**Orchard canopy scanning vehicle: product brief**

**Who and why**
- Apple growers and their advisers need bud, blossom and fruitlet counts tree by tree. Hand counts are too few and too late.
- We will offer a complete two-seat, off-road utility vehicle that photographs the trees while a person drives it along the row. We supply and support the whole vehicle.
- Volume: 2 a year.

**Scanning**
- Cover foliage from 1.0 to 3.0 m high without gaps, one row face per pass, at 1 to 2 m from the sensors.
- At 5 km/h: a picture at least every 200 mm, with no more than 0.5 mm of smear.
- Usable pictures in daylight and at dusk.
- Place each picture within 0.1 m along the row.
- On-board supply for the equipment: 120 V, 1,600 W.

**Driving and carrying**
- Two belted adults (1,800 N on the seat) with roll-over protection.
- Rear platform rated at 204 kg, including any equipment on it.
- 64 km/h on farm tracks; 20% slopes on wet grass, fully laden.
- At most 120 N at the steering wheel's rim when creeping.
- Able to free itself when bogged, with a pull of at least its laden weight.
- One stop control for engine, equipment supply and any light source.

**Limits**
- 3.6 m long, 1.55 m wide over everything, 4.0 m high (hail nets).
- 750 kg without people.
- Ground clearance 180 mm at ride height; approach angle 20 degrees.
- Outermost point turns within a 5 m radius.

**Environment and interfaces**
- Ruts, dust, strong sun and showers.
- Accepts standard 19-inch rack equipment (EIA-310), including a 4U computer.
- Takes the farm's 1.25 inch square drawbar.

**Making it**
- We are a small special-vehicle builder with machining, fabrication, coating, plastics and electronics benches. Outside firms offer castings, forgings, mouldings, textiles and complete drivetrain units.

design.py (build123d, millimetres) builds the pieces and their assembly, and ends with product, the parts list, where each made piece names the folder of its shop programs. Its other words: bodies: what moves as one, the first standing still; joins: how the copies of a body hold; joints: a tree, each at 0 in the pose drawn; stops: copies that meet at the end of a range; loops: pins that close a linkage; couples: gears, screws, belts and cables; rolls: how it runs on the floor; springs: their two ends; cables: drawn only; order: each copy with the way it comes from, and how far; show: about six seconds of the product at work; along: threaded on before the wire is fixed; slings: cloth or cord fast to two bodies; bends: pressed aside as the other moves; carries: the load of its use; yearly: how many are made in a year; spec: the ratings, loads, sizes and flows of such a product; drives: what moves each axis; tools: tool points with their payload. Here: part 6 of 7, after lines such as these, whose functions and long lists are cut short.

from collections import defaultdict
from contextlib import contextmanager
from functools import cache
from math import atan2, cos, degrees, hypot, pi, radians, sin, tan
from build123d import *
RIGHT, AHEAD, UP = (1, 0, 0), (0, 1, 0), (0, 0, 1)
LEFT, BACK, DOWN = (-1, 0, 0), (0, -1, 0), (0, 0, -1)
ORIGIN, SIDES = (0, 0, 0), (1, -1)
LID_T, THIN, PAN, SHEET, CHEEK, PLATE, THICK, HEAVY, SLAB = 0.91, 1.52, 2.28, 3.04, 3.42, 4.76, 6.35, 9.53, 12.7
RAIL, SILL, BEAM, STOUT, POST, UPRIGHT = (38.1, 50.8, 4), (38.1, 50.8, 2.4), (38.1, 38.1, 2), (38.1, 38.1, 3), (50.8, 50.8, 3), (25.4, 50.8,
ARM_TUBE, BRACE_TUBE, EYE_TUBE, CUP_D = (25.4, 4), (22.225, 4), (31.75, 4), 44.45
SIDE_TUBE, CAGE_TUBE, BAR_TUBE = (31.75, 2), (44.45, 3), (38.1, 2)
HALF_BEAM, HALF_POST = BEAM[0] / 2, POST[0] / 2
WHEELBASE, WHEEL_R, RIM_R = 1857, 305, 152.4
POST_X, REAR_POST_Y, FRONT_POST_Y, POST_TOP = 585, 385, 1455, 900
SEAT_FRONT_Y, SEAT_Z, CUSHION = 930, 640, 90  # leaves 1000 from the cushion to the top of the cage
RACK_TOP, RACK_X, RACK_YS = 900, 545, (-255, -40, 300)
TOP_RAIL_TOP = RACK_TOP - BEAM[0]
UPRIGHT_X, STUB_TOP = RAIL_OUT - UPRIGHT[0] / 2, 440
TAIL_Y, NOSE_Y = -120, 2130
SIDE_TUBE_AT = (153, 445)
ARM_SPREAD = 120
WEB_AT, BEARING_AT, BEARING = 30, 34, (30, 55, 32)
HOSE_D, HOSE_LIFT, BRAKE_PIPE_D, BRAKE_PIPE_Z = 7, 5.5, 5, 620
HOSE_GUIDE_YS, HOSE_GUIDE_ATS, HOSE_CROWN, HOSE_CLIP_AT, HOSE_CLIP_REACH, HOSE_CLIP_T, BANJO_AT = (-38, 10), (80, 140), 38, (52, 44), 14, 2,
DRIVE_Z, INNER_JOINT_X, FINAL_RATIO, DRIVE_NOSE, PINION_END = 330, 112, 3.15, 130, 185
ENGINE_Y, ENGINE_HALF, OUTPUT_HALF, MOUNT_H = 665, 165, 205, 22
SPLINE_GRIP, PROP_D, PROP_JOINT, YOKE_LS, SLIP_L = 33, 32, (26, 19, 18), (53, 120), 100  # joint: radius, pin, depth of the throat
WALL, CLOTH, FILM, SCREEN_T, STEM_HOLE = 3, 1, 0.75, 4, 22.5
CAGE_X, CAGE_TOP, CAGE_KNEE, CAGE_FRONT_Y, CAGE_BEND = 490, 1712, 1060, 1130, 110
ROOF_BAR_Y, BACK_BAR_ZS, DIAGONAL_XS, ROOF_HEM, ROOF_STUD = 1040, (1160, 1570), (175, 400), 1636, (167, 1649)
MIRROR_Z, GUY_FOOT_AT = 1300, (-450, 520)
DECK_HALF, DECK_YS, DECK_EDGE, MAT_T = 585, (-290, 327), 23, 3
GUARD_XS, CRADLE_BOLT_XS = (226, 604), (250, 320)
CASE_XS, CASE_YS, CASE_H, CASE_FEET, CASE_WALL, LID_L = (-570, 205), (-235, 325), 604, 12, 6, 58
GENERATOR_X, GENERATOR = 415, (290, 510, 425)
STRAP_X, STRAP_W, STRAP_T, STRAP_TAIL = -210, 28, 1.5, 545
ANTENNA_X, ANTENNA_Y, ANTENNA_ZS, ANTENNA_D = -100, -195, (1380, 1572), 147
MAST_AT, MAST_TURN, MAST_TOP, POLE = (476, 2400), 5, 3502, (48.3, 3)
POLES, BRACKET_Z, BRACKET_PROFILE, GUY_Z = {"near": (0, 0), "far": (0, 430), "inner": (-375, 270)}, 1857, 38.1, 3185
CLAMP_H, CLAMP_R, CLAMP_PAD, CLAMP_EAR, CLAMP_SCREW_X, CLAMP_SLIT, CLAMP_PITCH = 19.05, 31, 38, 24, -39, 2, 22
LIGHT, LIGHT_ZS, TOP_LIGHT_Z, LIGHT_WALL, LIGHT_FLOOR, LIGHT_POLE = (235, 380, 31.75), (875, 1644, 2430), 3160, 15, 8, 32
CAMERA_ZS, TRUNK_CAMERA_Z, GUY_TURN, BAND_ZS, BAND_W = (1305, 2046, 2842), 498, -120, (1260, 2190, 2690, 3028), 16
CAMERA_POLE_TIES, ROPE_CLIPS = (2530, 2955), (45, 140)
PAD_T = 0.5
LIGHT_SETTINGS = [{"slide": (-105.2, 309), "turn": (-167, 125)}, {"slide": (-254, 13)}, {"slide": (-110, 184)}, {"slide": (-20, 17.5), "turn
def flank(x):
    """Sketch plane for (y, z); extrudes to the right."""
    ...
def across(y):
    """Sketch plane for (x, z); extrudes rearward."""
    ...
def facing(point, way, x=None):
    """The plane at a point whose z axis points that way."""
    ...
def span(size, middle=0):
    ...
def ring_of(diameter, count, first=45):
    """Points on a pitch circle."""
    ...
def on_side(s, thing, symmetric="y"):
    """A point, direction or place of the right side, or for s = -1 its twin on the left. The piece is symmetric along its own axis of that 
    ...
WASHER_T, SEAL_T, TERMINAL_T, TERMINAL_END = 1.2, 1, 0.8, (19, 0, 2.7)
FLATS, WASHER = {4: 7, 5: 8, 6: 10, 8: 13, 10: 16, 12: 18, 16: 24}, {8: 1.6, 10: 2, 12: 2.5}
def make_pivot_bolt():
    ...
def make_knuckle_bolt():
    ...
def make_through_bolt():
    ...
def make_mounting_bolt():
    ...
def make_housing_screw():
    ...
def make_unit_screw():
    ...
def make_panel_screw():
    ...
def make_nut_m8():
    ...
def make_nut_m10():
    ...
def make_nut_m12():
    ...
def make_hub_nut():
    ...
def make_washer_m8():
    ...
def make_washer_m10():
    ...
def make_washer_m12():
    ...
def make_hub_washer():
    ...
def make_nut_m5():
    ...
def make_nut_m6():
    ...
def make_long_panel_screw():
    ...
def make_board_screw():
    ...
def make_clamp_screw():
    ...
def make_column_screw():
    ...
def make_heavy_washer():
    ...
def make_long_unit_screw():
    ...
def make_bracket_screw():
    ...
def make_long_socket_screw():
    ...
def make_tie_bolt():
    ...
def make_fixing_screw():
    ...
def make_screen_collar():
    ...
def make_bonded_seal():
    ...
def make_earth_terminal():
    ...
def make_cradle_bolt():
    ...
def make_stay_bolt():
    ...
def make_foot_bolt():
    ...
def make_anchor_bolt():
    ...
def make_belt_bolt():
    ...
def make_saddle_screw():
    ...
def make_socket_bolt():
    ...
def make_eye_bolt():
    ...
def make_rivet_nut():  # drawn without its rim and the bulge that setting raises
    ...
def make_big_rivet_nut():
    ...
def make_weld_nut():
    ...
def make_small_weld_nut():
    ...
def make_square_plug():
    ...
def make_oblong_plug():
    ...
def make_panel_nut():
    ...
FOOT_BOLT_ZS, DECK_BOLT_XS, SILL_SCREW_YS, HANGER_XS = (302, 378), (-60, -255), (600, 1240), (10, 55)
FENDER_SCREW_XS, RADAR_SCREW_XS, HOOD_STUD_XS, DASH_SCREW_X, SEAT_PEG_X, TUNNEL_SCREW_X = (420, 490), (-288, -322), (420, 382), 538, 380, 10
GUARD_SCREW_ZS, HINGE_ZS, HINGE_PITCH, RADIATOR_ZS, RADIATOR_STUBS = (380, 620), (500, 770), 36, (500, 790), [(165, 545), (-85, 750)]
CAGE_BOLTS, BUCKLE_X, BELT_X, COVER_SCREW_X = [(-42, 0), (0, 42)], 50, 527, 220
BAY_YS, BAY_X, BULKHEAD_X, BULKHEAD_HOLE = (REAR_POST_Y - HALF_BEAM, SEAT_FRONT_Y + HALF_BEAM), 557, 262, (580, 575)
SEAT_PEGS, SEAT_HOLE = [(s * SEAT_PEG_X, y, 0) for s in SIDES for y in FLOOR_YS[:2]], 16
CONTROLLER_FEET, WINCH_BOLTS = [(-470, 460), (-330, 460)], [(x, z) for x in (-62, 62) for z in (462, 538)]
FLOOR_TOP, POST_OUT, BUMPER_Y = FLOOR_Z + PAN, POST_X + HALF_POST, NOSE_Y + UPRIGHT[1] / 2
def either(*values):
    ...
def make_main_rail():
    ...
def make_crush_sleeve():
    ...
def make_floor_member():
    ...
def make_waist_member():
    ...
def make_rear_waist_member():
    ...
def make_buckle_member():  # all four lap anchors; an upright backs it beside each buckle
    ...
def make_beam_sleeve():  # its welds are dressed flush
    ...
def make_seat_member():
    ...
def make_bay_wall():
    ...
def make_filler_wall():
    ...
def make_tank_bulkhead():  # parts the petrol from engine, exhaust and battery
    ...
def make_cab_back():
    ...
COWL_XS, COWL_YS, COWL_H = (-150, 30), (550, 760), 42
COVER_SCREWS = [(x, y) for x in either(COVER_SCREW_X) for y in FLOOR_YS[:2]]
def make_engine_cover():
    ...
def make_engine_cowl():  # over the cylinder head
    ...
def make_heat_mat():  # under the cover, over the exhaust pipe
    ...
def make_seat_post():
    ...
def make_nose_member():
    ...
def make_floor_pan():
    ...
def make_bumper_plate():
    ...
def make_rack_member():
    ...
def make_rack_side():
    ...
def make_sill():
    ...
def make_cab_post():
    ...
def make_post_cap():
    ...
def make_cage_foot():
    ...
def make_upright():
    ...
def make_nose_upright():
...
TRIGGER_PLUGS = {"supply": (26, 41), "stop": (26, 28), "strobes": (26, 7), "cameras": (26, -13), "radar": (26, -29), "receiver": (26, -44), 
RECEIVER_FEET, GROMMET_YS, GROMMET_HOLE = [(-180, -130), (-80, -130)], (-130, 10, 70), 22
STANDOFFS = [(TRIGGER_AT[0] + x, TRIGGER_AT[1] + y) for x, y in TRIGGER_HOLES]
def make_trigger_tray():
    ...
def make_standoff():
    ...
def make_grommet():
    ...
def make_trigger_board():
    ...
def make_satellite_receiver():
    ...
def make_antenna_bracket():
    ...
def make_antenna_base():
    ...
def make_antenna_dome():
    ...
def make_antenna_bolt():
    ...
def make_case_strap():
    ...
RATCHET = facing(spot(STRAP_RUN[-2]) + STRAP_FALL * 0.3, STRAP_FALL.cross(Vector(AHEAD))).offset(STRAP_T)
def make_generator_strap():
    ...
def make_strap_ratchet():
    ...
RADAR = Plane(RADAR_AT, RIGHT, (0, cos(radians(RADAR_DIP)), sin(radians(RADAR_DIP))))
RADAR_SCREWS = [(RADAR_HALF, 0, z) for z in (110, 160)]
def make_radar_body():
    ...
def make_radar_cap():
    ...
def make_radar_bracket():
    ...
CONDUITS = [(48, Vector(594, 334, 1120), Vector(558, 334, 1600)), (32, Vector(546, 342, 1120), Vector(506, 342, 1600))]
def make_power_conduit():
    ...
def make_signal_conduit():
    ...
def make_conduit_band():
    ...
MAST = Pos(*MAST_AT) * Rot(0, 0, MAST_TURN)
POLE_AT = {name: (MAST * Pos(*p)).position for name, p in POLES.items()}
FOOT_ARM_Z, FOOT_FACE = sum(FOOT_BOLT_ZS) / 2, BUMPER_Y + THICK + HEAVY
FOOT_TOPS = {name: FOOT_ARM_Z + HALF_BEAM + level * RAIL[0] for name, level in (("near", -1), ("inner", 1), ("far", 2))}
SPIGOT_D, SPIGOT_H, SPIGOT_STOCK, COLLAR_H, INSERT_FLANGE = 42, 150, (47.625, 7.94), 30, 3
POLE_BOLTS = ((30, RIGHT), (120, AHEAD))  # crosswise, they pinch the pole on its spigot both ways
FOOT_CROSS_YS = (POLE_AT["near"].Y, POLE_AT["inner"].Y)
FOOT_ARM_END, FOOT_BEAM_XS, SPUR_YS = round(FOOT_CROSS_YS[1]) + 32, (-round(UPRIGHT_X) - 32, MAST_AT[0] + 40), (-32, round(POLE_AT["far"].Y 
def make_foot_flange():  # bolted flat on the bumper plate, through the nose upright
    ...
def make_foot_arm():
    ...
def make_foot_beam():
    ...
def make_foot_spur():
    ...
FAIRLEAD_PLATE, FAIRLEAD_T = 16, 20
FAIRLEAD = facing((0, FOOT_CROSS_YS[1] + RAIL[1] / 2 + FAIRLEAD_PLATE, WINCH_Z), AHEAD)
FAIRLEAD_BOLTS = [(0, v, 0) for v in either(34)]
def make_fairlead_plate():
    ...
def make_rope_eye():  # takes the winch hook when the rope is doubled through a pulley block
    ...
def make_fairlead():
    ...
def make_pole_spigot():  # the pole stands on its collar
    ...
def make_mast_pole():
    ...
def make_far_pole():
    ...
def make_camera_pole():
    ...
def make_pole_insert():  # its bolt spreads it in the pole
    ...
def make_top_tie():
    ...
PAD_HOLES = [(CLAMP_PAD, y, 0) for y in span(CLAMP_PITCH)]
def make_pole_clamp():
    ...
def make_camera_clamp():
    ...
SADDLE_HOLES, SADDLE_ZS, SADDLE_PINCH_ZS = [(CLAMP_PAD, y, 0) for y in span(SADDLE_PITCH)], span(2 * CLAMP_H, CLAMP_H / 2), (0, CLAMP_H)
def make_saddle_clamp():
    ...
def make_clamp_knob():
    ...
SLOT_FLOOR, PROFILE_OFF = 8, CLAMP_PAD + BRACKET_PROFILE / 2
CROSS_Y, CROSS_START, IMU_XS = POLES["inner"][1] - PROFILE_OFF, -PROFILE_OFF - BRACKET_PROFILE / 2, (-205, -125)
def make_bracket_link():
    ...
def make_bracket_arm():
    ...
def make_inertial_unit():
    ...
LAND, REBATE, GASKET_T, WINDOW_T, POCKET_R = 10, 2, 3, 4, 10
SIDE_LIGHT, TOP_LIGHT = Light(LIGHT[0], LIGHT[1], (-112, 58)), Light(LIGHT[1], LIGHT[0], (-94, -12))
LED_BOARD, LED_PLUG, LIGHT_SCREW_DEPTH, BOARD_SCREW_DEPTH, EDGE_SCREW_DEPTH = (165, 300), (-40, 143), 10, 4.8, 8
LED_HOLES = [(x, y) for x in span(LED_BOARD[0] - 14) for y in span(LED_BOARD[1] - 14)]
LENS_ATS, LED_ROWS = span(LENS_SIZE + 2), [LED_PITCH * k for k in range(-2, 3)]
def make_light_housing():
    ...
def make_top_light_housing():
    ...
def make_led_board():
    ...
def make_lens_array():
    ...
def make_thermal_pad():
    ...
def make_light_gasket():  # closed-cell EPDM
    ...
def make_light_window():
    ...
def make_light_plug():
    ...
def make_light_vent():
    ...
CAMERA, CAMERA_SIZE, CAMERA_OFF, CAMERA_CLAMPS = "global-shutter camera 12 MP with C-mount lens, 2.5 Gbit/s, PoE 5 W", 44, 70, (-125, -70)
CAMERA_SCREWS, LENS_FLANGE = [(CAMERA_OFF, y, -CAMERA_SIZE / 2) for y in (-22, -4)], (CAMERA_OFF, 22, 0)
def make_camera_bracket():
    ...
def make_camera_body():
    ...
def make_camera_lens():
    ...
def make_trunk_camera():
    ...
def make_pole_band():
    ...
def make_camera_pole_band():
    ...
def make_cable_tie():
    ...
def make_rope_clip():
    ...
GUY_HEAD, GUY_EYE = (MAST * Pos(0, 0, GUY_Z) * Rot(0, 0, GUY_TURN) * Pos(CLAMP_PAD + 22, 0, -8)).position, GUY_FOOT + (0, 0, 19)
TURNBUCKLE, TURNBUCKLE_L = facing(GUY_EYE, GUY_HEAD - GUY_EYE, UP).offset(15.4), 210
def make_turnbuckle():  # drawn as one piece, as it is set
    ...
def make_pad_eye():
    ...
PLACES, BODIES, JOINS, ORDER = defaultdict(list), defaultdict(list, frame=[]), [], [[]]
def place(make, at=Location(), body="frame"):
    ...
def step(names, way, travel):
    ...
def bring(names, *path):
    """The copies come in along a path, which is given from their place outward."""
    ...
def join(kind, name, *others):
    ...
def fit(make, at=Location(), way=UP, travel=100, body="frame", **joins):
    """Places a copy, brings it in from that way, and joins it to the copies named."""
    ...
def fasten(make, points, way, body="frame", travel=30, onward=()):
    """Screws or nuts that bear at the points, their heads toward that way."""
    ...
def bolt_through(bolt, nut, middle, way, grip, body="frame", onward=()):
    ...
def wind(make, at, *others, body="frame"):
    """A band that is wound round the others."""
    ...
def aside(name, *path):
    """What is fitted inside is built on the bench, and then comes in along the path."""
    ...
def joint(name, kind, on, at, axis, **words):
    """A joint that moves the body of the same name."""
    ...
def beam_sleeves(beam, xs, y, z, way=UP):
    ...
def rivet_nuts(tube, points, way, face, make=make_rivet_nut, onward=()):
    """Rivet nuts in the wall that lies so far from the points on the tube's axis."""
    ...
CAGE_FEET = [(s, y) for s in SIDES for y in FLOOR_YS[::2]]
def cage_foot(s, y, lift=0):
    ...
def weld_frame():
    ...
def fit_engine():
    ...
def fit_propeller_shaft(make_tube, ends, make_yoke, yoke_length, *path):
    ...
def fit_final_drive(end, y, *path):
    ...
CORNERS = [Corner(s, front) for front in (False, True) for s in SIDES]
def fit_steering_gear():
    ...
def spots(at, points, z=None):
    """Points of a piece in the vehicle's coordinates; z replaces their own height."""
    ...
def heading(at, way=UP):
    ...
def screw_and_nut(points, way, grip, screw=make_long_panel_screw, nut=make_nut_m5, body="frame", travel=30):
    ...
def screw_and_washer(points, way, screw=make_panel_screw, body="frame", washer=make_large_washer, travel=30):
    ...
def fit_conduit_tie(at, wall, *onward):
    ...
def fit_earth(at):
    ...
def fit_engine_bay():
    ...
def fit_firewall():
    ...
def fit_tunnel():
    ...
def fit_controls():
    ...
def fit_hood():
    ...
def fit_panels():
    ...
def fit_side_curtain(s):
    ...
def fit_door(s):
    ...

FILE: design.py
def fit_cage():
    with aside("cage", (0, 0, 20), (0, 6, 0), (0, 0, 480)):
        low = fit(make_backrest_bar, facing((0, REAR_POST_Y, BACK_BAR_ZS[0]), RIGHT))
        diagonals = [fit(make_cage_diagonal, on_side(s, facing((DIAGONAL_XS[0], REAR_POST_Y, BACK_BAR_ZS[0]), DIAGONAL)), weld=[low]) for s in SIDES]
        high = fit(make_headrest_bar, facing((0, REAR_POST_Y, BACK_BAR_ZS[1]), RIGHT), weld=diagonals)
        hoops = {1: fit(make_right_hoop, way=RIGHT, weld=[low, high])}
        bars = [fit(make, facing(at, RIGHT, x), LEFT, weld=[hoops[1]]) for make, at, x in
                ((make_roof_bar, (0, ROOF_BAR_Y, CAGE_TOP), UP), (make_rear_roof_bar, (0, REAR_BAR_AT.Y, REAR_BAR_AT.Z), REAR_BAR_RUN.cross(Vector(RIGHT))))]
        hoops[-1] = fit(make_left_hoop, way=LEFT, weld=[low, high, *bars])
        for s, y in CAGE_FEET:
            fit(make_cage_foot, cage_foot(s, y), DOWN, weld=[hoops[s]])
        for s in SIDES:
            at = Pos(s * HEADREST_X, HEADREST_Y, 0)
            plate = fit(make_headrest_plate, at, BACK, weld=[high])
            for point in (*spots(at, HEADREST_SCREWS), (s * ROOF_STUD[0], HEADREST_Y, ROOF_STUD[1])):
                fit(make_small_weld_nut, facing(point, AHEAD), AHEAD, weld=[plate])
        pad = fit(make_guy_pad, Pos(*GUY_FOOT_AT, GUY_PAD_TOP), weld=[hoops[-1]])
        fit(make_weld_nut, facing((*GUY_FOOT_AT, GUY_PAD_TOP - THICK), DOWN), DOWN, weld=[pad])
        for s, hoop in hoops.items():
            fit(make_belt_boss, facing(on_side(s, SHOULDER_AT), AHEAD), AHEAD, weld=[hoop])
            for points, way in HOOP_STUDS:
                rivet_nuts(hoop, [on_side(s, p) for p in points], on_side(s, way), CAGE_R)
    for make, lift in ((make_washer_m10, 0), (make_anchor_bolt, WASHER[10])):
        for s, y in CAGE_FEET:
            for p, past_hoop in zip(spots(cage_foot(s, y), CAGE_BOLTS), ([(0, 200, 0)], [])):
                fasten(make, [(p.X, p.Y, POST_TOP + lift)], UP, travel=40, onward=[*past_hoop, (s * 400, 0, 0)])
    bring([place(make_backrest)], (0, 240, 0), (1300, 0, 0))
    fasten(make_long_unit_screw, [(x, y - BAR_TUBE[1] - 0.8, z) for x, y, z in BACKREST_SCREWS], BACK, travel=100)
    for x in either(HEADREST_X):
        at = Pos(x, HEADREST_Y, 0)
        fit(make_headrest, at, AHEAD)
        fasten(make_panel_screw, spots(at, [(u, 9, z) for u, _, z in HEADREST_SCREWS]), AHEAD, travel=120)

def fit_seat():
    for s in SIDES:
        bring([place(make_seat_belt, on_side(s, BELT, "x"))], (0, 150, 0), (0, 0, 60), (s * 500, 0, 0))
        fasten(make_anchor_bolt, [on_side(s, BELT_HEAD + (0, ANCHOR_T, 0))], AHEAD, travel=40)
        fit(make_belt_buckle, Pos(s * BUCKLE_X, BELT_FOOT.Y, BELT_FOOT.Z), (0, 2, 1), 300)
        for x in (BUCKLE_X, BELT_X):
            bolt_through(make_belt_bolt, make_nut_m10, (s * x, REAR_POST_Y + (ANCHOR_T - PLATE) / 2, BELT_FOOT.Z), BACK, PLATE + BEAM[0] + ANCHOR_T)
    seat, out = Pos(0, 0, SEAT_Z), [(0, 142, 0), (-1300, 0, 0)]
    with aside("engine cover", (0, 10, 0), (0, 24, 18), (0, 12, 14), *out):
        cover = fit(make_engine_cover, seat)
        fit(make_engine_cowl, seat * Pos(0, 0, LID_T), weld=[cover])
        fit(make_heat_mat, seat * Pos(EXHAUST_PORT.X, COWL_YS[0] - 70), DOWN, glue=[cover])
    fasten(make_panel_screw, spots(seat, COVER_SCREWS, LID_T), UP, onward=[(0, 300, 0), (0, 0, 200)])
    sockets = [place(make_seat_grommet, Pos(x, y, SEAT_Z - STOUT[2])) for x, y, _ in SEAT_PEGS]
    step(sockets, UP, 30)
    bench = place(make_bench, seat)
    bring([bench], (0, 0, 24), (0, 8, 0), (0, 0, 22), *out)
    join("rests", bench, cover)
    join("snap", bench, *sockets)


def fit_soft_cab():
    with aside("windscreen", SCREEN_WAY * 100):
        fit(make_windscreen, SCREEN)
        fit_conduit_tie(SCREEN_TIE, SCREEN_T)
    screw_and_washer([on_side(s, p + SCREEN_WAY * (CAGE_R + SCREEN_T)) for s in SIDES for p in SCREEN_STUDS], SCREEN_WAY, make_long_panel_screw, washer=make_screen_collar)
    with aside("back curtain", (0, -200, 0)):
        window = fit(make_back_window, across(CAB_BACK - CLOTH - FILM / 2), BACK, sew=[fit(make_back_curtain, across(CAB_BACK))])
        for x in either(ROOF_STUD[0]):
            fit(make_window_zip, across(CAB_BACK - CLOTH - FILM).location * Pos(x, ROOF_HEM - 4), BACK, sew=[window])
    fasten(make_panel_screw, [(s * p.X, CAB_BACK - CLOTH, p.Z) for p in BACK_STUDS for s in SIDES if s < 0 or p is BACK_STUDS[0]], BACK)
    roof = fit(make_roof, travel=200, sew=["Side curtain-1", "Side curtain-2"])
    for x in ROOF_STRAP_XS:
        join("sew", wind(make_roof_strap, Pos(x, ROOF_BAR_Y, CAGE_TOP), "Roof bar-1"), roof)
    fasten(make_panel_screw, [(x, CAB_BACK - 2 * CLOTH, ROOF_STUD[1]) for x in either(ROOF_STUD[0])], BACK)
    band = fit(make_conduit_band, way=BACK)
    fasten(make_panel_screw, [(BACK_STUDS[1].X, CAB_BACK - CLOTH - 4, BACK_STUDS[1].Z)], BACK, travel=100)
    for make, (_, low, high) in zip((make_power_conduit, make_signal_conduit), CONDUITS):
        fit(make, facing(low, high - low), high - low, 500, tie=[band])


def slot_at(slot):
    return Pos(FRAME_XS[1], CASE_Y, CASE_Z + CASE_WALL + ISOLATOR_H + RACK_FOOT + SLOTS[slot][0] * UNIT)


def equip_case():
    foot, tray_at = CASE_Z + CASE_WALL + ISOLATOR_H, slot_at("trigger")
    step([place(make_rack_case), place(make_case_lid)], UP, 100)
    with aside("antenna", (0, -250, 0)):
        fit(make_antenna_bracket)
        at = Pos(ANTENNA_X, ANTENNA_Y, ANTENNA_ZS[1])
        step([place(make_antenna_base, at), place(make_antenna_dome, at)], UP, 50)
        fasten(make_antenna_bolt, spots(at, [(0, 0, -SHEET)]), DOWN)
    screw_and_nut([(x, CASE_YS[0] - SHEET, z) for x, z in ANTENNA_SCREWS], BACK, SHEET + CASE_WALL, make_unit_screw, make_nut_m6)
    for s, earth in zip(SIDES, RACK_EARTHS):
        with aside(f"rack side {s}", (800, 0, 0)):
            fit(make_rack_frame, Pos(0, earth.origin.Y, foot + FRAME_H * (s < 0)) * Rot(90 - 90 * s, 0, 0), RIGHT, 700)  # turned over, the same frame fits the other side
            fit_earth(earth)
            rails = [slot_at(slot) * Pos(-sum(FRAME_WEBS) / 2, s * ((FRAME_T - RACK_HOLES) / 2 - RAIL_SINK)) * Rot(0, 0, 90 - 90 * s) for slot in UNIT_DEPTHS]
            step([place(make_unit_rail, at) for at in rails], (0, s, 0), 50)
            fasten(make_panel_screw, [p for at in rails for p in spots(at, UNIT_RAIL_SCREWS)], (0, s, 0))
            for z, way in ((foot, DOWN), (foot + FRAME_H, UP)):
                fasten(make_isolator, [(x, earth.origin.Y, z) for x, _ in ISOLATORS[::2]], way)
    for z, way in zip(CASE_ZS, (DOWN, UP)):
        fasten(make_unit_screw, [(*p, z) for p in ISOLATORS], way)
    for slot, make in zip(SLOTS, (make_mains_distributor, make_power_supply, make_computer, make_fan_tray, make_strobe_driver, make_network_switch)):
        fit(make, slot_at(slot), RIGHT, 600)
        fasten(make_unit_screw, spots(slot_at(slot), [(3, y, z) for y in span(RACK_HOLES) for z in ear_holes(slot)]), RIGHT, travel=100)
    with aside("trigger unit", (300, 0, 0)):
        tray = fit(make_trigger_tray, tray_at)
        posts = [place(make_standoff, tray_at * Pos(*p)) for p in STANDOFFS + RECEIVER_FEET]
        step(posts, DOWN, 20)
        join("press", tray, *posts)
        fasten(make_grommet, spots(tray_at, [(0, y, UNIT / 2) for y in GROMMET_YS]), RIGHT)
        fit(make_trigger_board, tray_at * Pos(*TRIGGER_AT, STANDOFF_H))
        fit(make_satellite_receiver, tray_at * Pos(0, 0, STANDOFF_H))
        fasten(make_board_screw, spots(tray_at, STANDOFFS + RECEIVER_FEET, STANDOFF_H + BOARD_T), UP, travel=60)
    fasten(make_unit_screw, spots(tray_at, [(THIN, y, z) for y in span(RACK_HOLES) for z in ear_holes("trigger")]), RIGHT, travel=100)


def fit_load():
    with aside("radar", (-10, -20, -230), (0, -400, 0)):
        fit(make_radar_bracket)
        step([place(make_radar_body, RADAR), place(make_radar_cap, RADAR)], LEFT, 100)
        fasten(make_long_unit_screw, [p + (THICK, 0, 0) for p in spots(RADAR, RADAR_SCREWS)], RIGHT)
    fasten(make_mounting_bolt, [(x, RACK_YS[1], TOP_RAIL_TOP - THICK) for x in RADAR_SCREW_XS], DOWN)
    fit_earth(FRAME_EARTH)
    deck = fit(make_deck, Pos(0, 0, DECK_TOP))
    for point in DECK_BOLTS:
        bolt_through(make_through_bolt, make_nut_m10, (*point, (DECK_TOP + TOP_RAIL_TOP) / 2), UP, DECK_TOP - TOP_RAIL_TOP)
    mat = fit(make_deck_mat, Pos(0, 0, DECK_TOP), glue=[deck])
    with aside("cradle", (0, 0, 100)):
        sides = [fit(make_cradle_side, Pos(x, 0, DECK_TOP + HALF_BEAM)) for x in GUARD_BAR_XS]
        for y in RACK_YS[::2]:
            end = fit(make_cradle_end, Pos(0, y, DECK_TOP + HALF_BEAM), weld=sides)
            beam_sleeves(end, CRADLE_BOLT_XS, y, DECK_TOP + HALF_BEAM)
            for x, way in zip(GUARD_XS, (LEFT, RIGHT)):
                fit(make_square_plug, facing((x, y, DECK_TOP + HALF_BEAM), way), way, press=[end])
        for x, side in zip(GUARD_BAR_XS, sides):
            rivet_nuts(side, [(x, LASHING_Y, DECK_TOP + BEAM[0])], UP, 0, make_big_rivet_nut)
        eyes = [fit(make_eye_bolt, Pos(x, LASHING_Y, DECK_TOP + BEAM[0])) for x in GUARD_BAR_XS]
    for x in CRADLE_BOLT_XS:
        for y in RACK_YS[::2]:
            bolt_through(make_cradle_bolt, make_nut_m10, (x, y, RACK_TOP + SHEET / 2), UP, 2 * BEAM[0] + SHEET)
    return mat, eyes


def strap_down(mat, eyes):
    with aside("case", (0, 0, 50), (0, -700, 0)):
        equip_case()
    join("rests", "Rack case-1", mat)  # its strap presses it on the mat, as the generator's does on the deck
    at, end = Pos(GENERATOR_AT), GENERATOR[1] / 2 - COVER_L
    unit = [place(make_generator_body, at), place(make_generator_grille, at * Pos(0, -end)), place(make_generator_panel, at * Pos(0, end) * Rot(0, 0, 180))]
    step(unit, UP, 900)
    join("rests", unit[0], "Deck-1")
    ratchet = fit(make_strap_ratchet, Pos(0, LASHING_Y, 0) * RATCHET.location, RIGHT)
    wind(make_case_strap, Pos(STRAP_X, 0, 0), "Deck-1")
    wind(make_generator_strap, Pos(0, LASHING_Y, 0), ratchet, *eyes)


def on_pole(pole, z, turn=0):
    return MAST * Pos(*POLES[pole], z) * Rot(0, 0, turn)


def slide_on(at, body="frame", clamp=make_pole_clamp, screw=make_clamp_screw, heights=(0,)):
    """A clamp with its screws."""
    name = fit(clamp, at, heading(at, LEFT), body=body)
    fasten(screw, spots(at, [(CLAMP_SCREW_X, -CLAMP_EAR / 2, z) for z in heights]), heading(at, BACK), body, 60)
    return name


def fit_light(number, light, make_housing, z, pole):
    body, pivot = f"light {number} setting", on_pole("near", z)
    at = pivot * flank(CLAMP_PAD).location
    out = heading(at)
    with aside(f"light {number}", (0, 0, MAST_TOP - z + 250)):
        fit(make_housing, at, body=body)
        clamps = [slide_on(pivot * Pos(0, 0, y), body) for y in light.clamps]
        for make, lift in ((make_bonded_seal, 0), (make_fixing_screw, SEAL_T)):
            fasten(make, spots(at, [(x, y, LIGHT_FLOOR + lift) for x in span(CLAMP_PITCH) for y in light.clamps]), out, body, 60)
        fit(make_thermal_pad, at * light.board * Pos(0, 0, -PAD_T), out, body=body)
        board = fit(make_led_board, at * light.board, out, body=body)
        lenses = [place(make_lens_array, at * light.board * Pos(x, y, BOARD_T), body) for x in LENS_ATS for y in LENS_ATS]
        step(lenses, out, 60)
        join("glue", board, *lenses)
        fasten(make_board_screw, spots(at * light.board, LED_HOLES, BOARD_T), out, body, 60)
        for make, points in ((make_light_vent, light.vents), (make_light_plug, [light.plug]), (make_board_screw, light.edge_screws)):
            fasten(make, spots(at, points), heading(at, LEFT), body)
        fit(make_light_gasket, at * light.pane * Pos(0, 0, -REBATE), out, body=body)
        fit(make_light_window, at * light.pane, out, body=body)
        fasten(make_panel_screw, spots(at, light.rim, LIGHT[2] + WINDOW_T), out, body)
    joint(body, "turn-slide", "frame", pivot.position, UP, range=LIGHT_SETTINGS[number - 1], holds_by=[clamps[0], pole])  # the range holds with the lead unplugged; plugged in, its slack allows about 60 degrees each way


def fit_camera(z, pole):
    at = on_pole("inner", z, -90)
    with aside(f"camera at {z}", (0, 0, MAST_TOP - z + 200)):
        fit(make_camera_bracket, at)
        for height in CAMERA_CLAMPS:
            join("clamp", slide_on(at * Pos(0, 0, height), clamp=make_camera_clamp, screw=make_clamp_knob), pole)
            fasten(make_panel_screw, spots(at * Pos(SHEET, 0, height), PAD_HOLES), heading(at, RIGHT))
        step([place(make_camera_body, at), place(make_camera_lens, at)], UP, 50)
        fasten(make_panel_screw, spots(at * Pos(0, 0, -SHEET), CAMERA_SCREWS), DOWN, travel=20)


def fit_mast():
    with aside("mast foot", (0, 500, 0)):
        arms = [fit(make_foot_arm, Pos(x, 0, FOOT_ARM_Z), AHEAD, weld=[fit(make_foot_flange, Pos(x, FOOT_FACE, 0))]) for x in either(UPRIGHT_X)]
        levels = [(y, FOOT_TOPS[pole] - HALF_BEAM) for y, pole in zip(FOOT_CROSS_YS, FOOT_TOPS)]
        beams = [fit(make_foot_beam, Pos(0, *level) * Rot(0, 0, -90), way, weld=arms) for level, way in zip(levels, (DOWN, UP))]
        root = Vector(POLE_AT["far"].X, FOOT_CROSS_YS[1], FOOT_TOPS["far"] - HALF_BEAM)
        spur = fit(make_foot_spur, Pos(root), weld=beams[1:])
        fit(make_fairlead_plate, Pos(FAIRLEAD.origin), AHEAD, weld=beams[1:])
        fit(make_rope_eye, Pos(-UPRIGHT_X - RAIL[1] / 2, FOOT_ARM_END, FOOT_ARM_Z), LEFT, weld=arms[1:])
        for pole, under in zip(FOOT_TOPS, (*beams, spur)):
            fit(make_pole_spigot, on_pole(pole, FOOT_TOPS[pole] + COLLAR_H), weld=[under])
        ends = [(arm, (x, FOOT_ARM_END, FOOT_ARM_Z), AHEAD) for arm, x in zip(arms, either(UPRIGHT_X))]
        ends += [(beam, (x, *level), way) for beam, level in zip(beams, levels) for x, way in zip(FOOT_BEAM_XS, (LEFT, RIGHT))]
        ends += [(spur, root + (0, y, 0), way) for y, way in zip(SPUR_YS, (BACK, AHEAD))]
        for tube, point, way in ends:
            fit(make_oblong_plug, facing(point, way, UP), way, press=[tube])
    bolts = [Vector(x, FOOT_FACE, z) for x in either(UPRIGHT_X) for z in FOOT_BOLT_ZS]
    for make, lift in ((make_washer_m10, 0), (make_foot_bolt, WASHER[10])):
        fasten(make, [p + (0, lift, 0) for p in bolts], AHEAD, travel=100)
    fasten(make_nut_m10, [p - (0, HEAVY + THICK + UPRIGHT[1], 0) for p in bolts], BACK, travel=25)
    fit(make_fairlead, FAIRLEAD, AHEAD)
    fasten(make_tie_bolt, spots(FAIRLEAD, FAIRLEAD_BOLTS, -FAIRLEAD_PLATE), BACK, travel=40)
    at = Pos(FAIRLEAD.offset(FAIRLEAD_T).origin)
    hook, rope = fit(make_winch_hook, at, AHEAD), place(make_winch_rope, Pos(0, WINCH_Y + DRUM_Y, WINCH_Z))
    ORDER[-1].append({"put": [rope], "in_place": "wound"})
    join("linked", rope, "Winch-1", hook)
    wind(make_hook_band, at, hook)
    poles, right = {}, heading(MAST, RIGHT)
    for pole, make in zip(POLES, (make_mast_pole, make_far_pole, make_camera_pole)):
        at = on_pole(pole, FOOT_TOPS[pole] + COLLAR_H)
        poles[pole] = fit(make, at, UP, 250)
        for z, way in POLE_BOLTS:
            bolt_through(make_socket_bolt, make_nut_m10, (at * Pos(0, 0, z)).position, heading(at, way), POLE[0])
    with aside("trunk camera", (0, 0, MAST_TOP)):
        at = on_pole("near", TRUNK_CAMERA_Z)
        join("clamp", slide_on(at), poles["near"])
        fit(make_trunk_camera, at, right)
        fasten(make_panel_screw, spots(at * Pos(4, 0), PAD_HOLES), right, travel=100)
    for number in (1, 2):
        fit_light(number, SIDE_LIGHT, make_light_housing, LIGHT_ZS[number - 1], poles["near"])
    fit_camera(CAMERA_ZS[0], poles["inner"])
    with aside("mast bracket", (0, 0, MAST_TOP - BRACKET_Z + 100)):
        level, sunk = MAST * Pos(0, 0, BRACKET_Z), BRACKET_PROFILE / 2 + SLOT_FLOOR
        fit(make_bracket_link, level * facing((-PROFILE_OFF, 0, 0), AHEAD).location)
        fit(make_bracket_arm, level * facing((CROSS_START, CROSS_Y, 0), LEFT).location)
        fasten(make_saddle_screw, spots(level, [(SLOT_FLOOR - PROFILE_OFF, CROSS_Y, 0)]), right, travel=70)
        fit(make_inertial_unit, level * Pos(0, CROSS_Y, BRACKET_PROFILE / 2))
        fasten(make_bracket_screw, spots(level, [(x, CROSS_Y, -SLOT_FLOOR) for x in IMU_XS]), DOWN, travel=60)
        for pole, turn in zip(POLES, (180, 180, -90)):
            at = on_pole(pole, BRACKET_Z, turn)
            join("clamp", slide_on(at, clamp=make_saddle_clamp, heights=SADDLE_PINCH_ZS), poles[pole])
            fasten(make_saddle_screw, spots(at * Pos(sunk, 0), SADDLE_HOLES), heading(at, RIGHT), travel=60)
    fit_light(3, SIDE_LIGHT, make_light_housing, LIGHT_ZS[2], poles["near"])
    fit_light(4, TOP_LIGHT, make_top_light_housing, TOP_LIGHT_Z, poles["near"])
    for z in CAMERA_ZS[1:]:
        fit_camera(z, poles["inner"])
    with aside("guy clamp", (0, 0, 400)):
        at = on_pole("near", GUY_Z, GUY_TURN)
        join("clamp", slide_on(at), poles["near"])
        fit(make_pad_eye, at, heading(at, RIGHT))
        fasten(make_panel_screw, spots(at * Pos(3, 0), PAD_HOLES), heading(at, RIGHT))
    eye, buckle = fit(make_eye_bolt, facing(GUY_FOOT, UP, TURNBUCKLE.y_dir)), place(make_turnbuckle, TURNBUCKLE)
    bring([buckle], TURNBUCKLE.z_dir * -1.4, TURNBUCKLE.y_dir * -30, TURNBUCKLE.z_dir * 100)
    join("linked", buckle, eye)
    for pole in POLES:
        fit(make_pole_insert, on_pole(pole, MAST_TOP), press=[poles[pole]])
    fit(make_top_tie, MAST * Pos(0, 0, MAST_TOP))
    fasten(make_tie_bolt, spots(MAST, POLES.values(), MAST_TOP + HEAVY), UP)
    for z in BAND_ZS:
        wind(make_pole_band, on_pole("near", z), poles["near"])
    for make, z in zip((make_camera_pole_band, make_cable_tie), CAMERA_POLE_TIES):
        wind(make, on_pole("inner", z), poles["inner"])
    for distance in ROPE_CLIPS:
        fit(make_rope_clip, facing(GUY_HEAD, TURNBUCKLE.z_dir, UP).offset(-distance), DOWN)


weld_frame()
fit_final_drive("front", WHEELBASE, (0, 40, 0), (0, 0, 700))
for each in CORNERS[2:]:
    each.mount()
    each.tie_brake_line()
fit_steering_gear()
fit_firewall()
fit_propeller_shaft(make_front_propeller_tube, FRONT_PROP, make_long_yoke, YOKE_LS[1], (0, -330, 0), (0, 0, 120))
fit_tunnel()
fit_engine()
fit_propeller_shaft(make_rear_propeller_tube, REAR_PROP, make_splined_yoke, YOKE_LS[0], (0, -700, 0))
fit_final_drive("rear", 0, (0, -SPLINE_GRIP - 2, 0), (0, 0, 25), (0, -500, 0))
for each in CORNERS[:2]:
    each.mount()
fit_engine_bay()
fit_controls()
fit_cage()
fit_seat()
lashing = fit_load()
fit_panels()
for each in SIDES:
    fit_side_curtain(each)
    fit_door(each)
fit_soft_cab()
for each in CORNERS:
    each.mount_wheel()
strap_down(*lashing)
fit_mast()
fit_hood()


# ---------------------------------------------------------------- cables and hoses

CABLES, EARTH = [], "#3f9a3a plastic"
UNDER_SEAT = [(215, 260, 1000), (215, 345, 980), (165, 345, 565), (225, 430, 565), (225, 860, 420)]


def cable(d, stations, finish="black rubber"):
    CABLES.append({"d": d, "finish": finish, "through": [[body, tuple(point), tuple(way.normalized())] for body, point, way in stations]})


def lead(d, *corners, finish="black rubber", onto=("frame", 0)):
    """A cable along straight runs with rounded corners. onto: the body that carries its far end, and how many of the points."""
    points = [Vector(p) for p in corners]
    bodies = ["frame"] * (len(points) - onto[1]) + [onto[0]] * onto[1]
    runs = [b - a for a, b in zip(points, points[1:])]
    stations = [(bodies[0], points[0], runs[0])]
    for body, point, before, after in zip(bodies[1:], points[1:], runs, runs[1:]):
        setback = min(40 + 4 * d, 0.48 * before.length, 0.48 * after.length)
        stations += [(body, point - before.normalized() * setback, before), (body, point + after.normalized() * setback, after)]
    stations.append((bodies[-1], points[-1], runs[-1]))
    cable(d, stations, finish)


def socket(slot, k, out=70):
    """A socket on the front of a rack unit, and the corner where its lead turns."""
    return spots(slot_at(slot), [(17 + x, SOCKET_YS[k], UNIT / 2) for x in (0, out)])


def tray_plug(name, grommet):
    """From a plug on the trigger board out through a grommet."""
    x, y = (a + b for a, b in zip(TRIGGER_AT, TRIGGER_PLUGS[name]))
    return spots(slot_at("trigger"), [(x, y, STANDOFF_H + BOARD_T), (x, y, 40), (x + 40, y, 40), (-25, GROMMET_YS[grommet], UNIT / 2), (70, GROMMET_YS[grommet], UNIT / 2)])


def receiver_plug(aside_):
    x, y = RECEIVER_FEET[1]
    return spots(slot_at("trigger"), [(x - 8, y + 4 * aside_, UNIT / 2), (x + 20, y + 4 * aside_, UNIT / 2), (-25, y + aside_, UNIT / 2), (78, y + aside_, UNIT / 2)])


def conduit_runs(k):
    """A conduit's way from the case to its straight length on the pillar, and from there over the cab to the mast."""
    d, low, high = CONDUITS[k]
    inboard, lift = CONDUIT_PITCH * k, CONDUIT_LIFT + d / 2
    tied = [p + way * lift - (inboard, 0, 0) for run, way in ((SCREEN_RUN, SCREEN_WAY), (FENDER_RUN, Vector(UP))) for p in run]
    return ([Vector(268 - inboard, 270, 1375), Vector(268 - inboard, 328, 1290), Vector(268 - inboard, 330, 975), Vector(low.X, low.Y, 975), low],
            [high - (high - low).normalized(), high + (-12, 0, 145), Vector(545 - inboard, 1180 + 30 * k, 1745 + 16 * k), *tied, Vector(490 - inboard, 2260, 900)])


def through_conduit(k, seat):
    """A lead's way inside a conduit, at one of eight places round its bore or in its middle."""
    before, after = conduit_runs(k)
    shift = Vector([*ring_of((22, 14)[k], 8), ORIGIN][seat])
    return [p + shift for p in (before[0] + (before[0] - before[1]) / 2, *before[1:], *after)]

def wire_case():
    outlet = GENERATOR_AT + (-36, GENERATOR[1] / 2 - 8, 220)
    lead(10, outlet, outlet + (0, 66, 0), (240, 335, 1060), (240, 200, 1030), (240, -50, 1030), *socket("mains", 0, 83)[::-1], finish="#d9a21b plastic")
    for d, a, b in ((8, ("mains", 1), ("supply", 0)), (8, ("mains", 2), ("computer", 0)), (8, ("mains", 3), ("switch", 2)), (5, ("supply", 1), ("fans", 0)), (7, ("supply", 2), ("driver", 0))):
        lead(d, *socket(*a), *socket(*b)[::-1])
    bond, stop = (outlet + (x, -6, -50) for x in (0, 72))
    lead(4, bond, bond + (0, 72, 0), (240, 340, 1040), (HANGER_XS[1], 345, 960), *spots(FRAME_EARTH, [(45, 0, TERMINAL_END[2]), TERMINAL_END]), finish=EARTH)
    for k, earth in enumerate(RACK_EARTHS):
        lead(4, *spots(earth, [TERMINAL_END, (45, 0, TERMINAL_END[2]), (60, 0, 60)]), *socket("mains", 4 + k, 45)[::-1], finish=EARTH)
    lead(4, stop, stop + (0, 72, 0), *UNDER_SEAT[1:], *to_dash(31, STOP_BUTTON_AT))
    lead(6, *socket("computer", 5, 90), *socket("switch", 0, 90)[::-1], finish="#4f9fd8 plastic")
    lead(4, *socket("supply", 3), *tray_plug("supply", 2)[::-1])
    lead(4, *socket("supply", 4), *receiver_plug(4)[::-1])
    lead(4, *socket("computer", 1), *receiver_plug(0)[::-1])
    lead(4, *socket("driver", 1), *tray_plug("strobes", 2)[::-1])
    lead(4, *socket("computer", 2), *tray_plug("computer", 2)[::-1])
    lead(4, *tray_plug("receiver", 1)[:2], *spots(slot_at("trigger"), [(-104, -45, 40), (-104, -70, 22), (-104, RECEIVER_FEET[0][1] + 35, 22)]))
    ledge, face = DECK_TOP + MAT_T + 6, CASE_YS[0] - 24
    gland = spots(RADAR, [(0, 0, 201), (0, 0, 250)])
    lead(6, *gland, (-335, -325, 675), (-350, -305, 860), (-345, -300, ledge + 6), (-290, face - 4, ledge), (60, face - 4, ledge), (110, -310, ledge + 4), (170, -310, 850), (215, -310, ledge + 4),
         (215, face, ledge + 10), (215, 0, 1200), *tray_plug("radar", 1)[::-1])
    coil = [(-104 + x * (1 + 0.06 * turn), face - 4 * turn, 1436 + z * (1 + 0.06 * turn) - 8 * turn) for turn in range(3) for x, z in ring_of(205, 8, 225)]
    lead(5, (ANTENNA_X - 35, ANTENNA_Y, ANTENNA_ZS[1] + 5), (-215, -215, 1570), (-275, face, 1500), (-262, face, 1410), *coil, (-205, face - 22, 1200), (-120, face - 8, 1010), (20, face, ledge + 8), (130, face, ledge + 8),
         (20, face, 1040), (-5, face, 1180), (90, face, 1120), (218, face, 1000), (218, -170, 1120), *receiver_plug(-4)[::-1])


def wire_mast():
    for k, (d, _, _) in enumerate(CONDUITS):
        for run in conduit_runs(k):
            lead(d, *run, finish="black plastic")
    for k, (light, z) in enumerate(zip([SIDE_LIGHT] * 3 + [TOP_LIGHT], (*LIGHT_ZS, TOP_LIGHT_Z))):
        y, rise_, x = light.plug
        plug, lane = Vector(CLAMP_PAD + x, y - 14, z + rise_), 14 - 9 * k
        body, bow = f"light {k + 1} setting", -90 if light is TOP_LIGHT else 250
        slack = [(lane, -38, 905), (lane, -38, plug.Z + bow), plug + (0, -60, bow), plug + (0, -60, 0), plug]
        lead(8, *socket("driver", 2 + k), *through_conduit(0, 2 * k), *spots(MAST, slack), onto=(body, 2))
        inside = [(y + LIGHT_WALL, rise_, x), (y + LIGHT_WALL + 16, rise_, x + 6), *spots(light.board * Pos(LED_PLUG), [(0, 24, 17), (0, 24, 4), (0, 5, 4)])]
        lead(4, *spots(on_pole("near", z) * flank(CLAMP_PAD).location, inside), onto=(body, len(inside)))
    x, y = POLES["inner"]
    for k, z in enumerate(CAMERA_ZS):
        for d, start, lift in ((5, socket("switch", 3 + k), 10), (3, tray_plug("cameras", 1), -10)):
            plug, bow = Vector(x - 46, y - CAMERA_OFF, z + lift), (70, 75, 95)[k] + lift
            slack = [(x - 40, y - 90, 900), (x - 44, y - 90, z - (200, 170, 760)[k]), plug - (bow, 0, (110, 90, 270)[k]), plug - (0.7 * bow, 0, 0), plug]
            lead(d, *start, *through_conduit(1, 2 * k + (d == 3)), *spots(MAST, slack))
    for d, start, seat, z in ((5, socket("switch", 1), 6, TRUNK_CAMERA_Z + 60), (3, tray_plug("cameras", 1), 8, TRUNK_CAMERA_Z + 44)):
        lead(d, *start, *through_conduit(1, seat), *spots(MAST, [(-30, -60, 890), (-30, -120, z), *((CLAMP_PAD + 49, y, z) for y in (-120, -65))]))
    plug = Vector(IMU_XS[0] - 16, CROSS_Y, BRACKET_Z + BRACKET_PROFILE / 2 + 28)
    lead(5, *socket("switch", 6), *through_conduit(1, 7), *spots(MAST, [(x - 70, y - 100, 900), (x - 70, y - 100, plug.Z), plug - (120, 0, 0), plug]), finish="#4f9fd8 plastic")
    lead(3, TURNBUCKLE.offset(TURNBUCKLE_L + 8).origin, *(GUY_HEAD - TURNBUCKLE.z_dir * distance for distance in reversed(ROPE_CLIPS)), GUY_HEAD, finish="stainless steel")


def tunnel_lane(x, z):
    return [(x, SEAT_FRONT_Y - 70, z), (x, FIREWALL_Y + 70, z)]


def to_dash(x, point, flush=False):
    """Through the tunnel, back through the firewall, and up to a unit in the dash"""
    end = DASH.from_local_coords((*point, DASH_DEPTH))
    last = [end + (0, 38, 0), end] if flush else [end + (0, 31, -10)]
    return [*tunnel_lane(x, 392), (x / 3, FIREWALL_Y + 60, LOOM_Z), (x / 3, FRONT_POST_Y, LOOM_Z), (x / 3, FRONT_POST_Y - 12, 815), (x / 3, last[0].Y, 822), (end.X, last[0].Y, 822), *last]


def pipe_front_brake(corner, port):
    """Steel pipe from the master cylinder to the side tube, then hose. It bows between frame and arm, and between arm and knuckle."""
    (x, z), leg, ball = SIDE_TUBE_AT, corner.upper.leg, corner.upper.end
    union, behind = Vector(x, HOSE_GUIDE_YS[0] - 12, z + SIDE_TUBE[0] / 2 + HOSE_LIFT), -ARM_SPREAD - UPRIGHT[1] / 2 - HOSE_LIFT
    drop = [(x, behind, BRAKE_PIPE_Z), (x, behind, union.Z + 30), union + (0, -50, 30), union + (0, -20, 0), union]
    lead(BRAKE_PIPE_D, *port, (port[1].X, corner.y + behind, BRAKE_PIPE_Z), *(corner.at(Vector(p)) for p in drop), finish="zinc steel")
    web, (u, v) = corner.centre + (WEB_AT - HOSE_LIFT, 0, 0), HOSE_CLIP_AT
    stations = [("frame", Vector(x, y, union.Z), (0, 1, rise)) for y, rise in ((union.Y, 0), (HOSE_GUIDE_YS[1] + 5, 0.15))]
    stations += [(corner.top_arm, leg.from_local_coords((0, ARM_TUBE[0] / 2 + HOSE_LIFT, at)), leg.z_dir) for at in (HOSE_GUIDE_ATS[0] - 5, HOSE_GUIDE_ATS[1] + 5)]
    stations += [(corner.top_arm, ball + (ball - corner.lower.end).normalized() * HOSE_CROWN, (1, 0.2, 0))]
    stations += [(corner.knuckle, web + (0, *p), way) for p, way in (((u + HOSE_CLIP_REACH, v + 6), DOWN), ((u + HOSE_CLIP_REACH, v - 6), DOWN), ((BANJO_AT[0] - 6, 0), AHEAD))]
    cable(HOSE_D, [(body, corner.at(point), on_side(corner.s, way)) for body, point, way in stations])


def wire_vehicle():
    lead(6, *socket("computer", 3, 58), *UNDER_SEAT, *to_dash(27, DISPLAY_AT, True))
    lead(5, *socket("supply", 5, 58), *UNDER_SEAT, *to_dash(20, DISPLAY_AT, True))
    lead(4, *tray_plug("stop", 2), *UNDER_SEAT, *to_dash(14, STOP_BUTTON_AT))
    lead(4, *to_dash(0, STOP_BUTTON_AT)[:-3:-1], *to_dash(0, STROBE_SWITCH_AT)[-2:])
    engine, (plus, minus) = Pos(0, ENGINE_Y, DRIVE_Z), [[BATTERY_AT + pole + (0, 0, FLOOR_TOP + z) for z in (top, 80)] for pole, top in zip(BATTERY_POLES, (FUSE_H, 10))]

    def fuse(k):
        return [(CONTROLLER_FEET[0][0] + 24 + 9 * k, CONTROLLER_FEET[0][1], FLOOR_TOP + z) for z in (42, 110)]

    lead(9, *plus, (-250, 470, 495), (105, 470, 495), *spots(engine, [(105, -120, 180)]), finish="red plastic")
    lead(9, *minus, (-240, 730, 520), *spots(engine, [(-240, 65, 40), (-160, 65, 40)]))
    lead(5, *plus, *fuse(10)[::-1], finish="red plastic")
    lead(5, *minus, (-330, 560, 530), *fuse(9)[::-1])
    lead(8, *fuse(8), (-250, 520, 560), *spots(engine, [(-220, 0, 230), (-130, 0, 230)]))
    pump = Vector(380, 580, FLOOR_TOP + 227)
    bulkhead = [Vector(BULKHEAD_X + x, *BULKHEAD_HOLE) for x in (-52, 52)]
    lead(5, *fuse(7), (-200, 425, 410), (200, 425, 410), *(p + (0, -8, -3) for p in bulkhead), pump + (-30, -8, 42), pump + (-30, -8, 0))
    lead(10, pump + (0, 5, 0), pump + (0, 5, 45), *(p + (0, 5, 0) for p in bulkhead[::-1]), (205, 510, 585), *spots(engine, [(35, -155, 255), (35, -28, 255)]))
    forward = [(-260, 500, 410), (-260, 860, 400)]
    for k, (point, flush) in enumerate(((KEY_AT, False), (METER_AT, True), (STOP_BUTTON_AT, False))):
        lead(5, *fuse(k), *forward, *to_dash(8 - 6 * k, point, flush))
    lead(4, *fuse(3), *forward, *to_dash(-9, KEY_AT)[:4], (-60, FRONT_POST_Y, 740), (PEDAL_BOX_AT[0], FRONT_POST_Y, 740), (PEDAL_BOX_AT[0], FRONT_POST_Y, PEDAL_BOX_AT[1] + 38))
    fan = Vector(0, NOSE_Y - UPRIGHT[1] / 2 - 88, sum(RADIATOR_ZS) / 2)
    lead(5, *fuse(4), *forward, *tunnel_lane(-15, 392), fan - (15, 420, 0), fan)
    for s in SIDES:
        stem = [on_side(s, LAMP_SEAT.from_local_coords((*BULB_AT, AIM_GAP - depth))) for depth in (110, 16)]
        lead(5, *fuse(5), *forward, *tunnel_lane(3 * s - 24, 392), (3 * s - 24, 1580, 800), (s * 300, 1620, 810), *stem)
    lead(5, *fuse(6), (-165, 440, 440), (-165, 330, 480), (-165, 290, 745), (-80, 230, 745), (-60, -90, 745), *spots(TAIL_PLANE, [(0, LAMP_V, -50), (0, LAMP_V, LAMP_PAD)]))
    winch = Vector(-160, BUMPER_Y + THICK + 55, 500)
    for s, pole, finish, (x, z) in zip(SIDES, (plus, minus), ("red plastic", "black rubber"), RADIATOR_STUBS):
        lead(8, *pole, (-280, 860, 420), *tunnel_lane(5 * s - 43, 363), (-60, 1590, 490 + 6 * s), (-60, 2050, 490 + 6 * s), (-240, 2070, 440), (-240, 2170, 440), winch + (-80, 0, 15 * s), winch + (0, 0, 15 * s), finish=finish)
        stub = Vector(x, NOSE_Y - UPRIGHT[1] / 2 - 56, z)
        lead(20, *spots(engine, [(25 * s - 60, 70, 230)]), (25 * s - 60, 865, 560), *tunnel_lane(21 * s, 368), (21 * s, 1600, 545), (stub.X, 1670, stub.Z), stub)
    lead(8, *spots(Pos(0, NOSE_Y - UPRIGHT[1] / 2), [RADIATOR_NECK + (24, 0, 0), RADIATOR_NECK + (60, 0, 0), BOTTLE_TOP + (0, 0, 55), BOTTLE_TOP + (0, 0, 16)]))
    to_caliper = [(225, 440, 400), (165, 300, 400), (80, 240, 400), *((x, DRIVE_NOSE + 22, 400) for x in (80, 34))]
    rear_circuit, front_circuit = ([spot(PEDAL_BOX_AT, PEDAL_Y + y) + (x, 0, 0) for x in (16, 70)] for y in BRAKE_PORT_YS)
    lead(5, *rear_circuit, (33, 1560, 650), *tunnel_lane(38, 361)[::-1], (230, 860, 361), *to_caliper, finish="zinc steel")
    lever = [LEVER_AT + (LEVER_BRACKET_X - (THICK + LEVER_W) / 2, y, z) for y, z in ((-46, 0), (-160, -8))]
    lead(6, *(on_side(-1, p) for p in (*lever, (225, 870, 560), *to_caliper)))
    lead(6, *lever, *tunnel_lane(47, 362), (70, 1600, 470), (70, WHEELBASE - 70, 470), (32, WHEELBASE - 70, DRIVE_Z + 33))
    for corner in CORNERS[2:]:
        pipe_front_brake(corner, front_circuit)


wire_case()
wire_mast()
wire_vehicle()


def copies(make):
    part = make()
    return [at * part for at in PLACES[make]]


if __name__ == "__main__":
    assembly = Compound(children=[
        *copies(make_main_rail),  # Main rail
        *copies(make_floor_member),  # Floor member
        *copies(make_drive_plate),  # Drive plate
        *copies(make_engine_bearer),  # Engine bearer
        *copies(make_hitch_plate),  # Hitch plate
        *copies(make_hitch_receiver),  # Hitch receiver
        *copies(make_hitch_spacer),  # Hitch spacer
        *copies(make_cab_post),  # Cab post
        *copies(make_latch_keeper),  # Latch keeper
        *copies(make_sill),  # Sill
        *copies(make_seat_post),  # Seat post
        *copies(make_nose_upright),  # Nose upright
        *copies(make_crush_sleeve),  # Crush sleeve
        *copies(make_tail_upright),  # Tail upright
        *copies(make_pivot_cheek),  # Pivot cheek
        *copies(make_upright),  # Upright
        *copies(make_side_tube),  # Side tube
        *copies(make_rack_plate),  # Rack plate
        *copies(make_rivet_nut),  # Rivet nut
        *copies(make_floor_pan),  # Floor pan
        *copies(make_battery_frame),  # Battery frame
        *copies(make_bay_wall),  # Bay wall
        *copies(make_tank_bulkhead),  # Tank bulkhead
        *copies(make_filler_wall),  # Filler wall
        *copies(make_buckle_member),  # Buckle member
        *copies(make_seat_member),  # Seat member
        *copies(make_beam_sleeve),  # Beam sleeve
        *copies(make_cab_back),  # Cab back
        *copies(make_rear_waist_member),  # Rear waist member
        *copies(make_waist_member),  # Waist member
        *copies(make_post_cap),  # Post cap
        *copies(make_pedal_plate),  # Pedal plate
        *copies(make_hanger_pin),  # Hanger pin
        *copies(make_dash_stay),  # Dash stay
        *copies(make_lever_bracket),  # Lever bracket
        *copies(make_rear_top_rail),  # Rear top rail
        *copies(make_front_top_rail),  # Front top rail
        *copies(make_nose_member),  # Nose member
        *copies(make_bumper_plate),  # Bumper plate
        *copies(make_damper_cheek),  # Damper cheek
        *copies(make_rack_member),  # Rack member
        *copies(make_rack_side),  # Rack side
        *copies(make_big_rivet_nut),  # Big rivet nut
        *copies(make_front_drive_case),  # Front drive case
        *copies(make_front_differential),  # Front differential
        *copies(make_front_pinion),  # Front pinion
        *copies(make_washer_m8),  # Washer m8
        *copies(make_tie_bolt),  # Tie bolt
        *copies(make_front_knuckle_web),  # Front knuckle web
        *copies(make_steering_arm),  # Steering arm
        *copies(make_lower_lug),  # Lower lug
        *copies(make_bearing_housing),  # Bearing housing
        *copies(make_housing_screw),  # Housing screw
        *copies(make_bearing_outer_ring),  # Bearing outer ring
        *copies(make_bearing_inner_ring),  # Bearing inner ring
        *copies(make_circlip),  # Circlip
        *copies(make_hub),  # Hub
        *copies(make_wheel_stud),  # Wheel stud
        *copies(make_front_disc),  # Front disc
        *copies(make_front_caliper),  # Front caliper
        *copies(make_mounting_bolt),  # Mounting bolt
        *copies(make_ball_joint_cup),  # Ball joint cup
        *copies(make_front_lower_leg),  # Front lower leg
        *copies(make_long_lower_leg),  # Long lower leg
        *copies(make_inner_eye),  # Inner eye
        *copies(make_inner_bush),  # Inner bush
        *copies(make_inner_sleeve),  # Inner sleeve
        *copies(make_ball_joint_housing),  # Ball joint housing
        *copies(make_ball_joint_stud),  # Ball joint stud
        *copies(make_ball_joint_circlip),  # Ball joint circlip
        *copies(make_washer_m12),  # Washer m12
        *copies(make_nut_m12),  # Nut m12
        *copies(make_front_upper_leg),  # Front upper leg
        *copies(make_opposite_upper_leg),  # Opposite upper leg
        *copies(make_front_upper_brace),  # Front upper brace
        *copies(make_damper_lug),  # Damper lug
        *copies(make_inner_cv_cup),  # Inner cv cup
        *copies(make_cv_cage),  # Cv cage
        *copies(make_outer_cv_bell),  # Outer cv bell
        *copies(make_front_half_shaft),  # Front half shaft
        *copies(make_hub_washer),  # Hub washer
        *copies(make_hub_nut),  # Hub nut
        *copies(make_pivot_bolt),  # Pivot bolt
        *copies(make_nut_m10),  # Nut m10
        *copies(make_damper_body),  # Damper body
        *copies(make_damper_rod),  # Damper rod
        *copies(make_coil_spring),  # Coil spring
        *copies(make_spring_retainer),  # Spring retainer
        *copies(make_through_bolt),  # Through bolt
        *copies(make_opposite_steering_arm),  # Opposite steering arm
        *copies(make_opposite_lower_leg),  # Opposite lower leg
        *copies(make_opposite_long_leg),  # Opposite long leg
        *copies(make_rack_housing),  # Rack housing
        *copies(make_rack_bar),  # Rack bar
        *copies(make_steering_pinion),  # Steering pinion
        *copies(make_tie_rod),  # Tie rod
        *copies(make_tie_rod_stud),  # Tie rod stud
        *copies(make_washer_m10),  # Washer m10
        *copies(make_firewall),  # Firewall
        *copies(make_panel_screw),  # Panel screw
        *copies(make_firewall_grommet),  # Firewall grommet
        *copies(make_splined_yoke),  # Splined yoke
        *copies(make_propeller_cross),  # Propeller cross
        *copies(make_front_propeller_tube),  # Front propeller tube
        *copies(make_slip_yoke),  # Slip yoke
        *copies(make_long_yoke),  # Long yoke
        *copies(make_tunnel),  # Tunnel
        *copies(make_tunnel_shelf),  # Tunnel shelf
        *copies(make_edge_trim),  # Edge trim
        *copies(make_engine_mount),  # Engine mount
        *copies(make_engine),  # Engine
        *copies(make_engine_output),  # Engine output
        *copies(make_rear_propeller_tube),  # Rear propeller tube
        *copies(make_final_drive_case),  # Final drive case
        *copies(make_crown_wheel_hub),  # Crown wheel hub
        *copies(make_drive_pinion),  # Drive pinion
        *copies(make_rear_disc),  # Rear disc
        *copies(make_rear_caliper),  # Rear caliper
        *copies(make_rear_knuckle_web),  # Rear knuckle web
        *copies(make_rear_knuckle_cheek),  # Rear knuckle cheek
        *copies(make_outer_eye),  # Outer eye
        *copies(make_rear_lower_leg),  # Rear lower leg
        *copies(make_rear_lower_brace),  # Rear lower brace
        *copies(make_outer_bush),  # Outer bush
        *copies(make_outer_sleeve),  # Outer sleeve
        *copies(make_knuckle_bolt),  # Knuckle bolt
        *copies(make_rear_upper_leg),  # Rear upper leg
        *copies(make_rear_upper_brace),  # Rear upper brace
        *copies(make_rear_half_shaft),  # Rear half shaft
        *copies(make_rear_coil_spring),  # Rear coil spring
        *copies(make_exhaust_gasket),  # Exhaust gasket
        *copies(make_exhaust_pipe),  # Exhaust pipe
        *copies(make_exhaust_flange),  # Exhaust flange
        *copies(make_exhaust_bellows),  # Exhaust bellows
        *copies(make_unit_screw),  # Unit screw
        *copies(make_silencer_mount),  # Silencer mount
        *copies(make_silencer),  # Silencer
        *copies(make_exhaust_clip),  # Exhaust clip
        *copies(make_exhaust_hanger),  # Exhaust hanger
        *copies(make_battery),  # Battery
        *copies(make_battery_fuse),  # Battery fuse
        *copies(make_fuel_tank),  # Fuel tank
        *copies(make_nut_m6),  # Nut m6
        *copies(make_battery_strap),  # Battery strap
        *copies(make_engine_controller),  # Engine controller
        *copies(make_filler_hose),  # Filler hose
        *copies(make_filler_neck),  # Filler neck
        *copies(make_filler_cap),  # Filler cap
        *copies(make_long_panel_screw),  # Long panel screw
        *copies(make_nut_m5),  # Nut m5
        *copies(make_radiator),  # Radiator
        *copies(make_expansion_bottle),  # Expansion bottle
        *copies(make_winch),  # Winch
        *copies(make_hook_band),  # Hook band
        *copies(make_pedal_box),  # Pedal box
        *copies(make_pedal),  # Pedal
        *copies(make_long_unit_screw),  # Long unit screw
        *copies(make_brake_reservoir),  # Brake reservoir
        *copies(make_kick_panel),  # Kick panel
        *copies(make_lever_base),  # Lever base
        *copies(make_hand_lever),  # Hand lever
        *copies(make_long_socket_screw),  # Long socket screw
        *copies(make_nut_m8),  # Nut m8
        *copies(make_pinch_yoke),  # Pinch yoke
        *copies(make_steering_cross),  # Steering cross
        *copies(make_steering_slip_shaft),  # Steering slip shaft
        *copies(make_steering_slip_tube),  # Steering slip tube
        *copies(make_column_jacket),  # Column jacket
        *copies(make_column_stay),  # Column stay
        *copies(make_column_foot),  # Column foot
        *copies(make_column_bush),  # Column bush
        *copies(make_steering_column),  # Steering column
        *copies(make_steering_wheel),  # Steering wheel
        *copies(make_heavy_washer),  # Heavy washer
        *copies(make_stay_bolt),  # Stay bolt
        *copies(make_column_screw),  # Column screw
        *copies(make_dash),  # Dash
        *copies(make_stop_button),  # Stop button
        *copies(make_panel_nut),  # Panel nut
        *copies(make_key_switch),  # Key switch
        *copies(make_display),  # Display
        *copies(make_meter),  # Meter
        *copies(make_backrest_bar),  # Backrest bar
        *copies(make_cage_diagonal),  # Cage diagonal
        *copies(make_headrest_bar),  # Headrest bar
        *copies(make_right_hoop),  # Right hoop
        *copies(make_roof_bar),  # Roof bar
        *copies(make_rear_roof_bar),  # Rear roof bar
        *copies(make_left_hoop),  # Left hoop
        *copies(make_cage_foot),  # Cage foot
        *copies(make_headrest_plate),  # Headrest plate
        *copies(make_small_weld_nut),  # Small weld nut
        *copies(make_guy_pad),  # Guy pad
        *copies(make_weld_nut),  # Weld nut
        *copies(make_belt_boss),  # Belt boss
        *copies(make_anchor_bolt),  # Anchor bolt
        *copies(make_backrest),  # Backrest
        *copies(make_headrest),  # Headrest
        *copies(make_seat_belt),  # Seat belt
        *copies(make_belt_buckle),  # Belt buckle
        *copies(make_engine_cover),  # Engine cover
        *copies(make_engine_cowl),  # Engine cowl
        *copies(make_heat_mat),  # Heat mat
        *copies(make_seat_grommet),  # Seat grommet
        *copies(make_bench),  # Bench
        *copies(make_radar_bracket),  # Radar bracket
        *copies(make_radar_body),  # Radar body
        *copies(make_radar_cap),  # Radar cap
        *copies(make_earth_terminal),  # Earth terminal
        *copies(make_deck),  # Deck
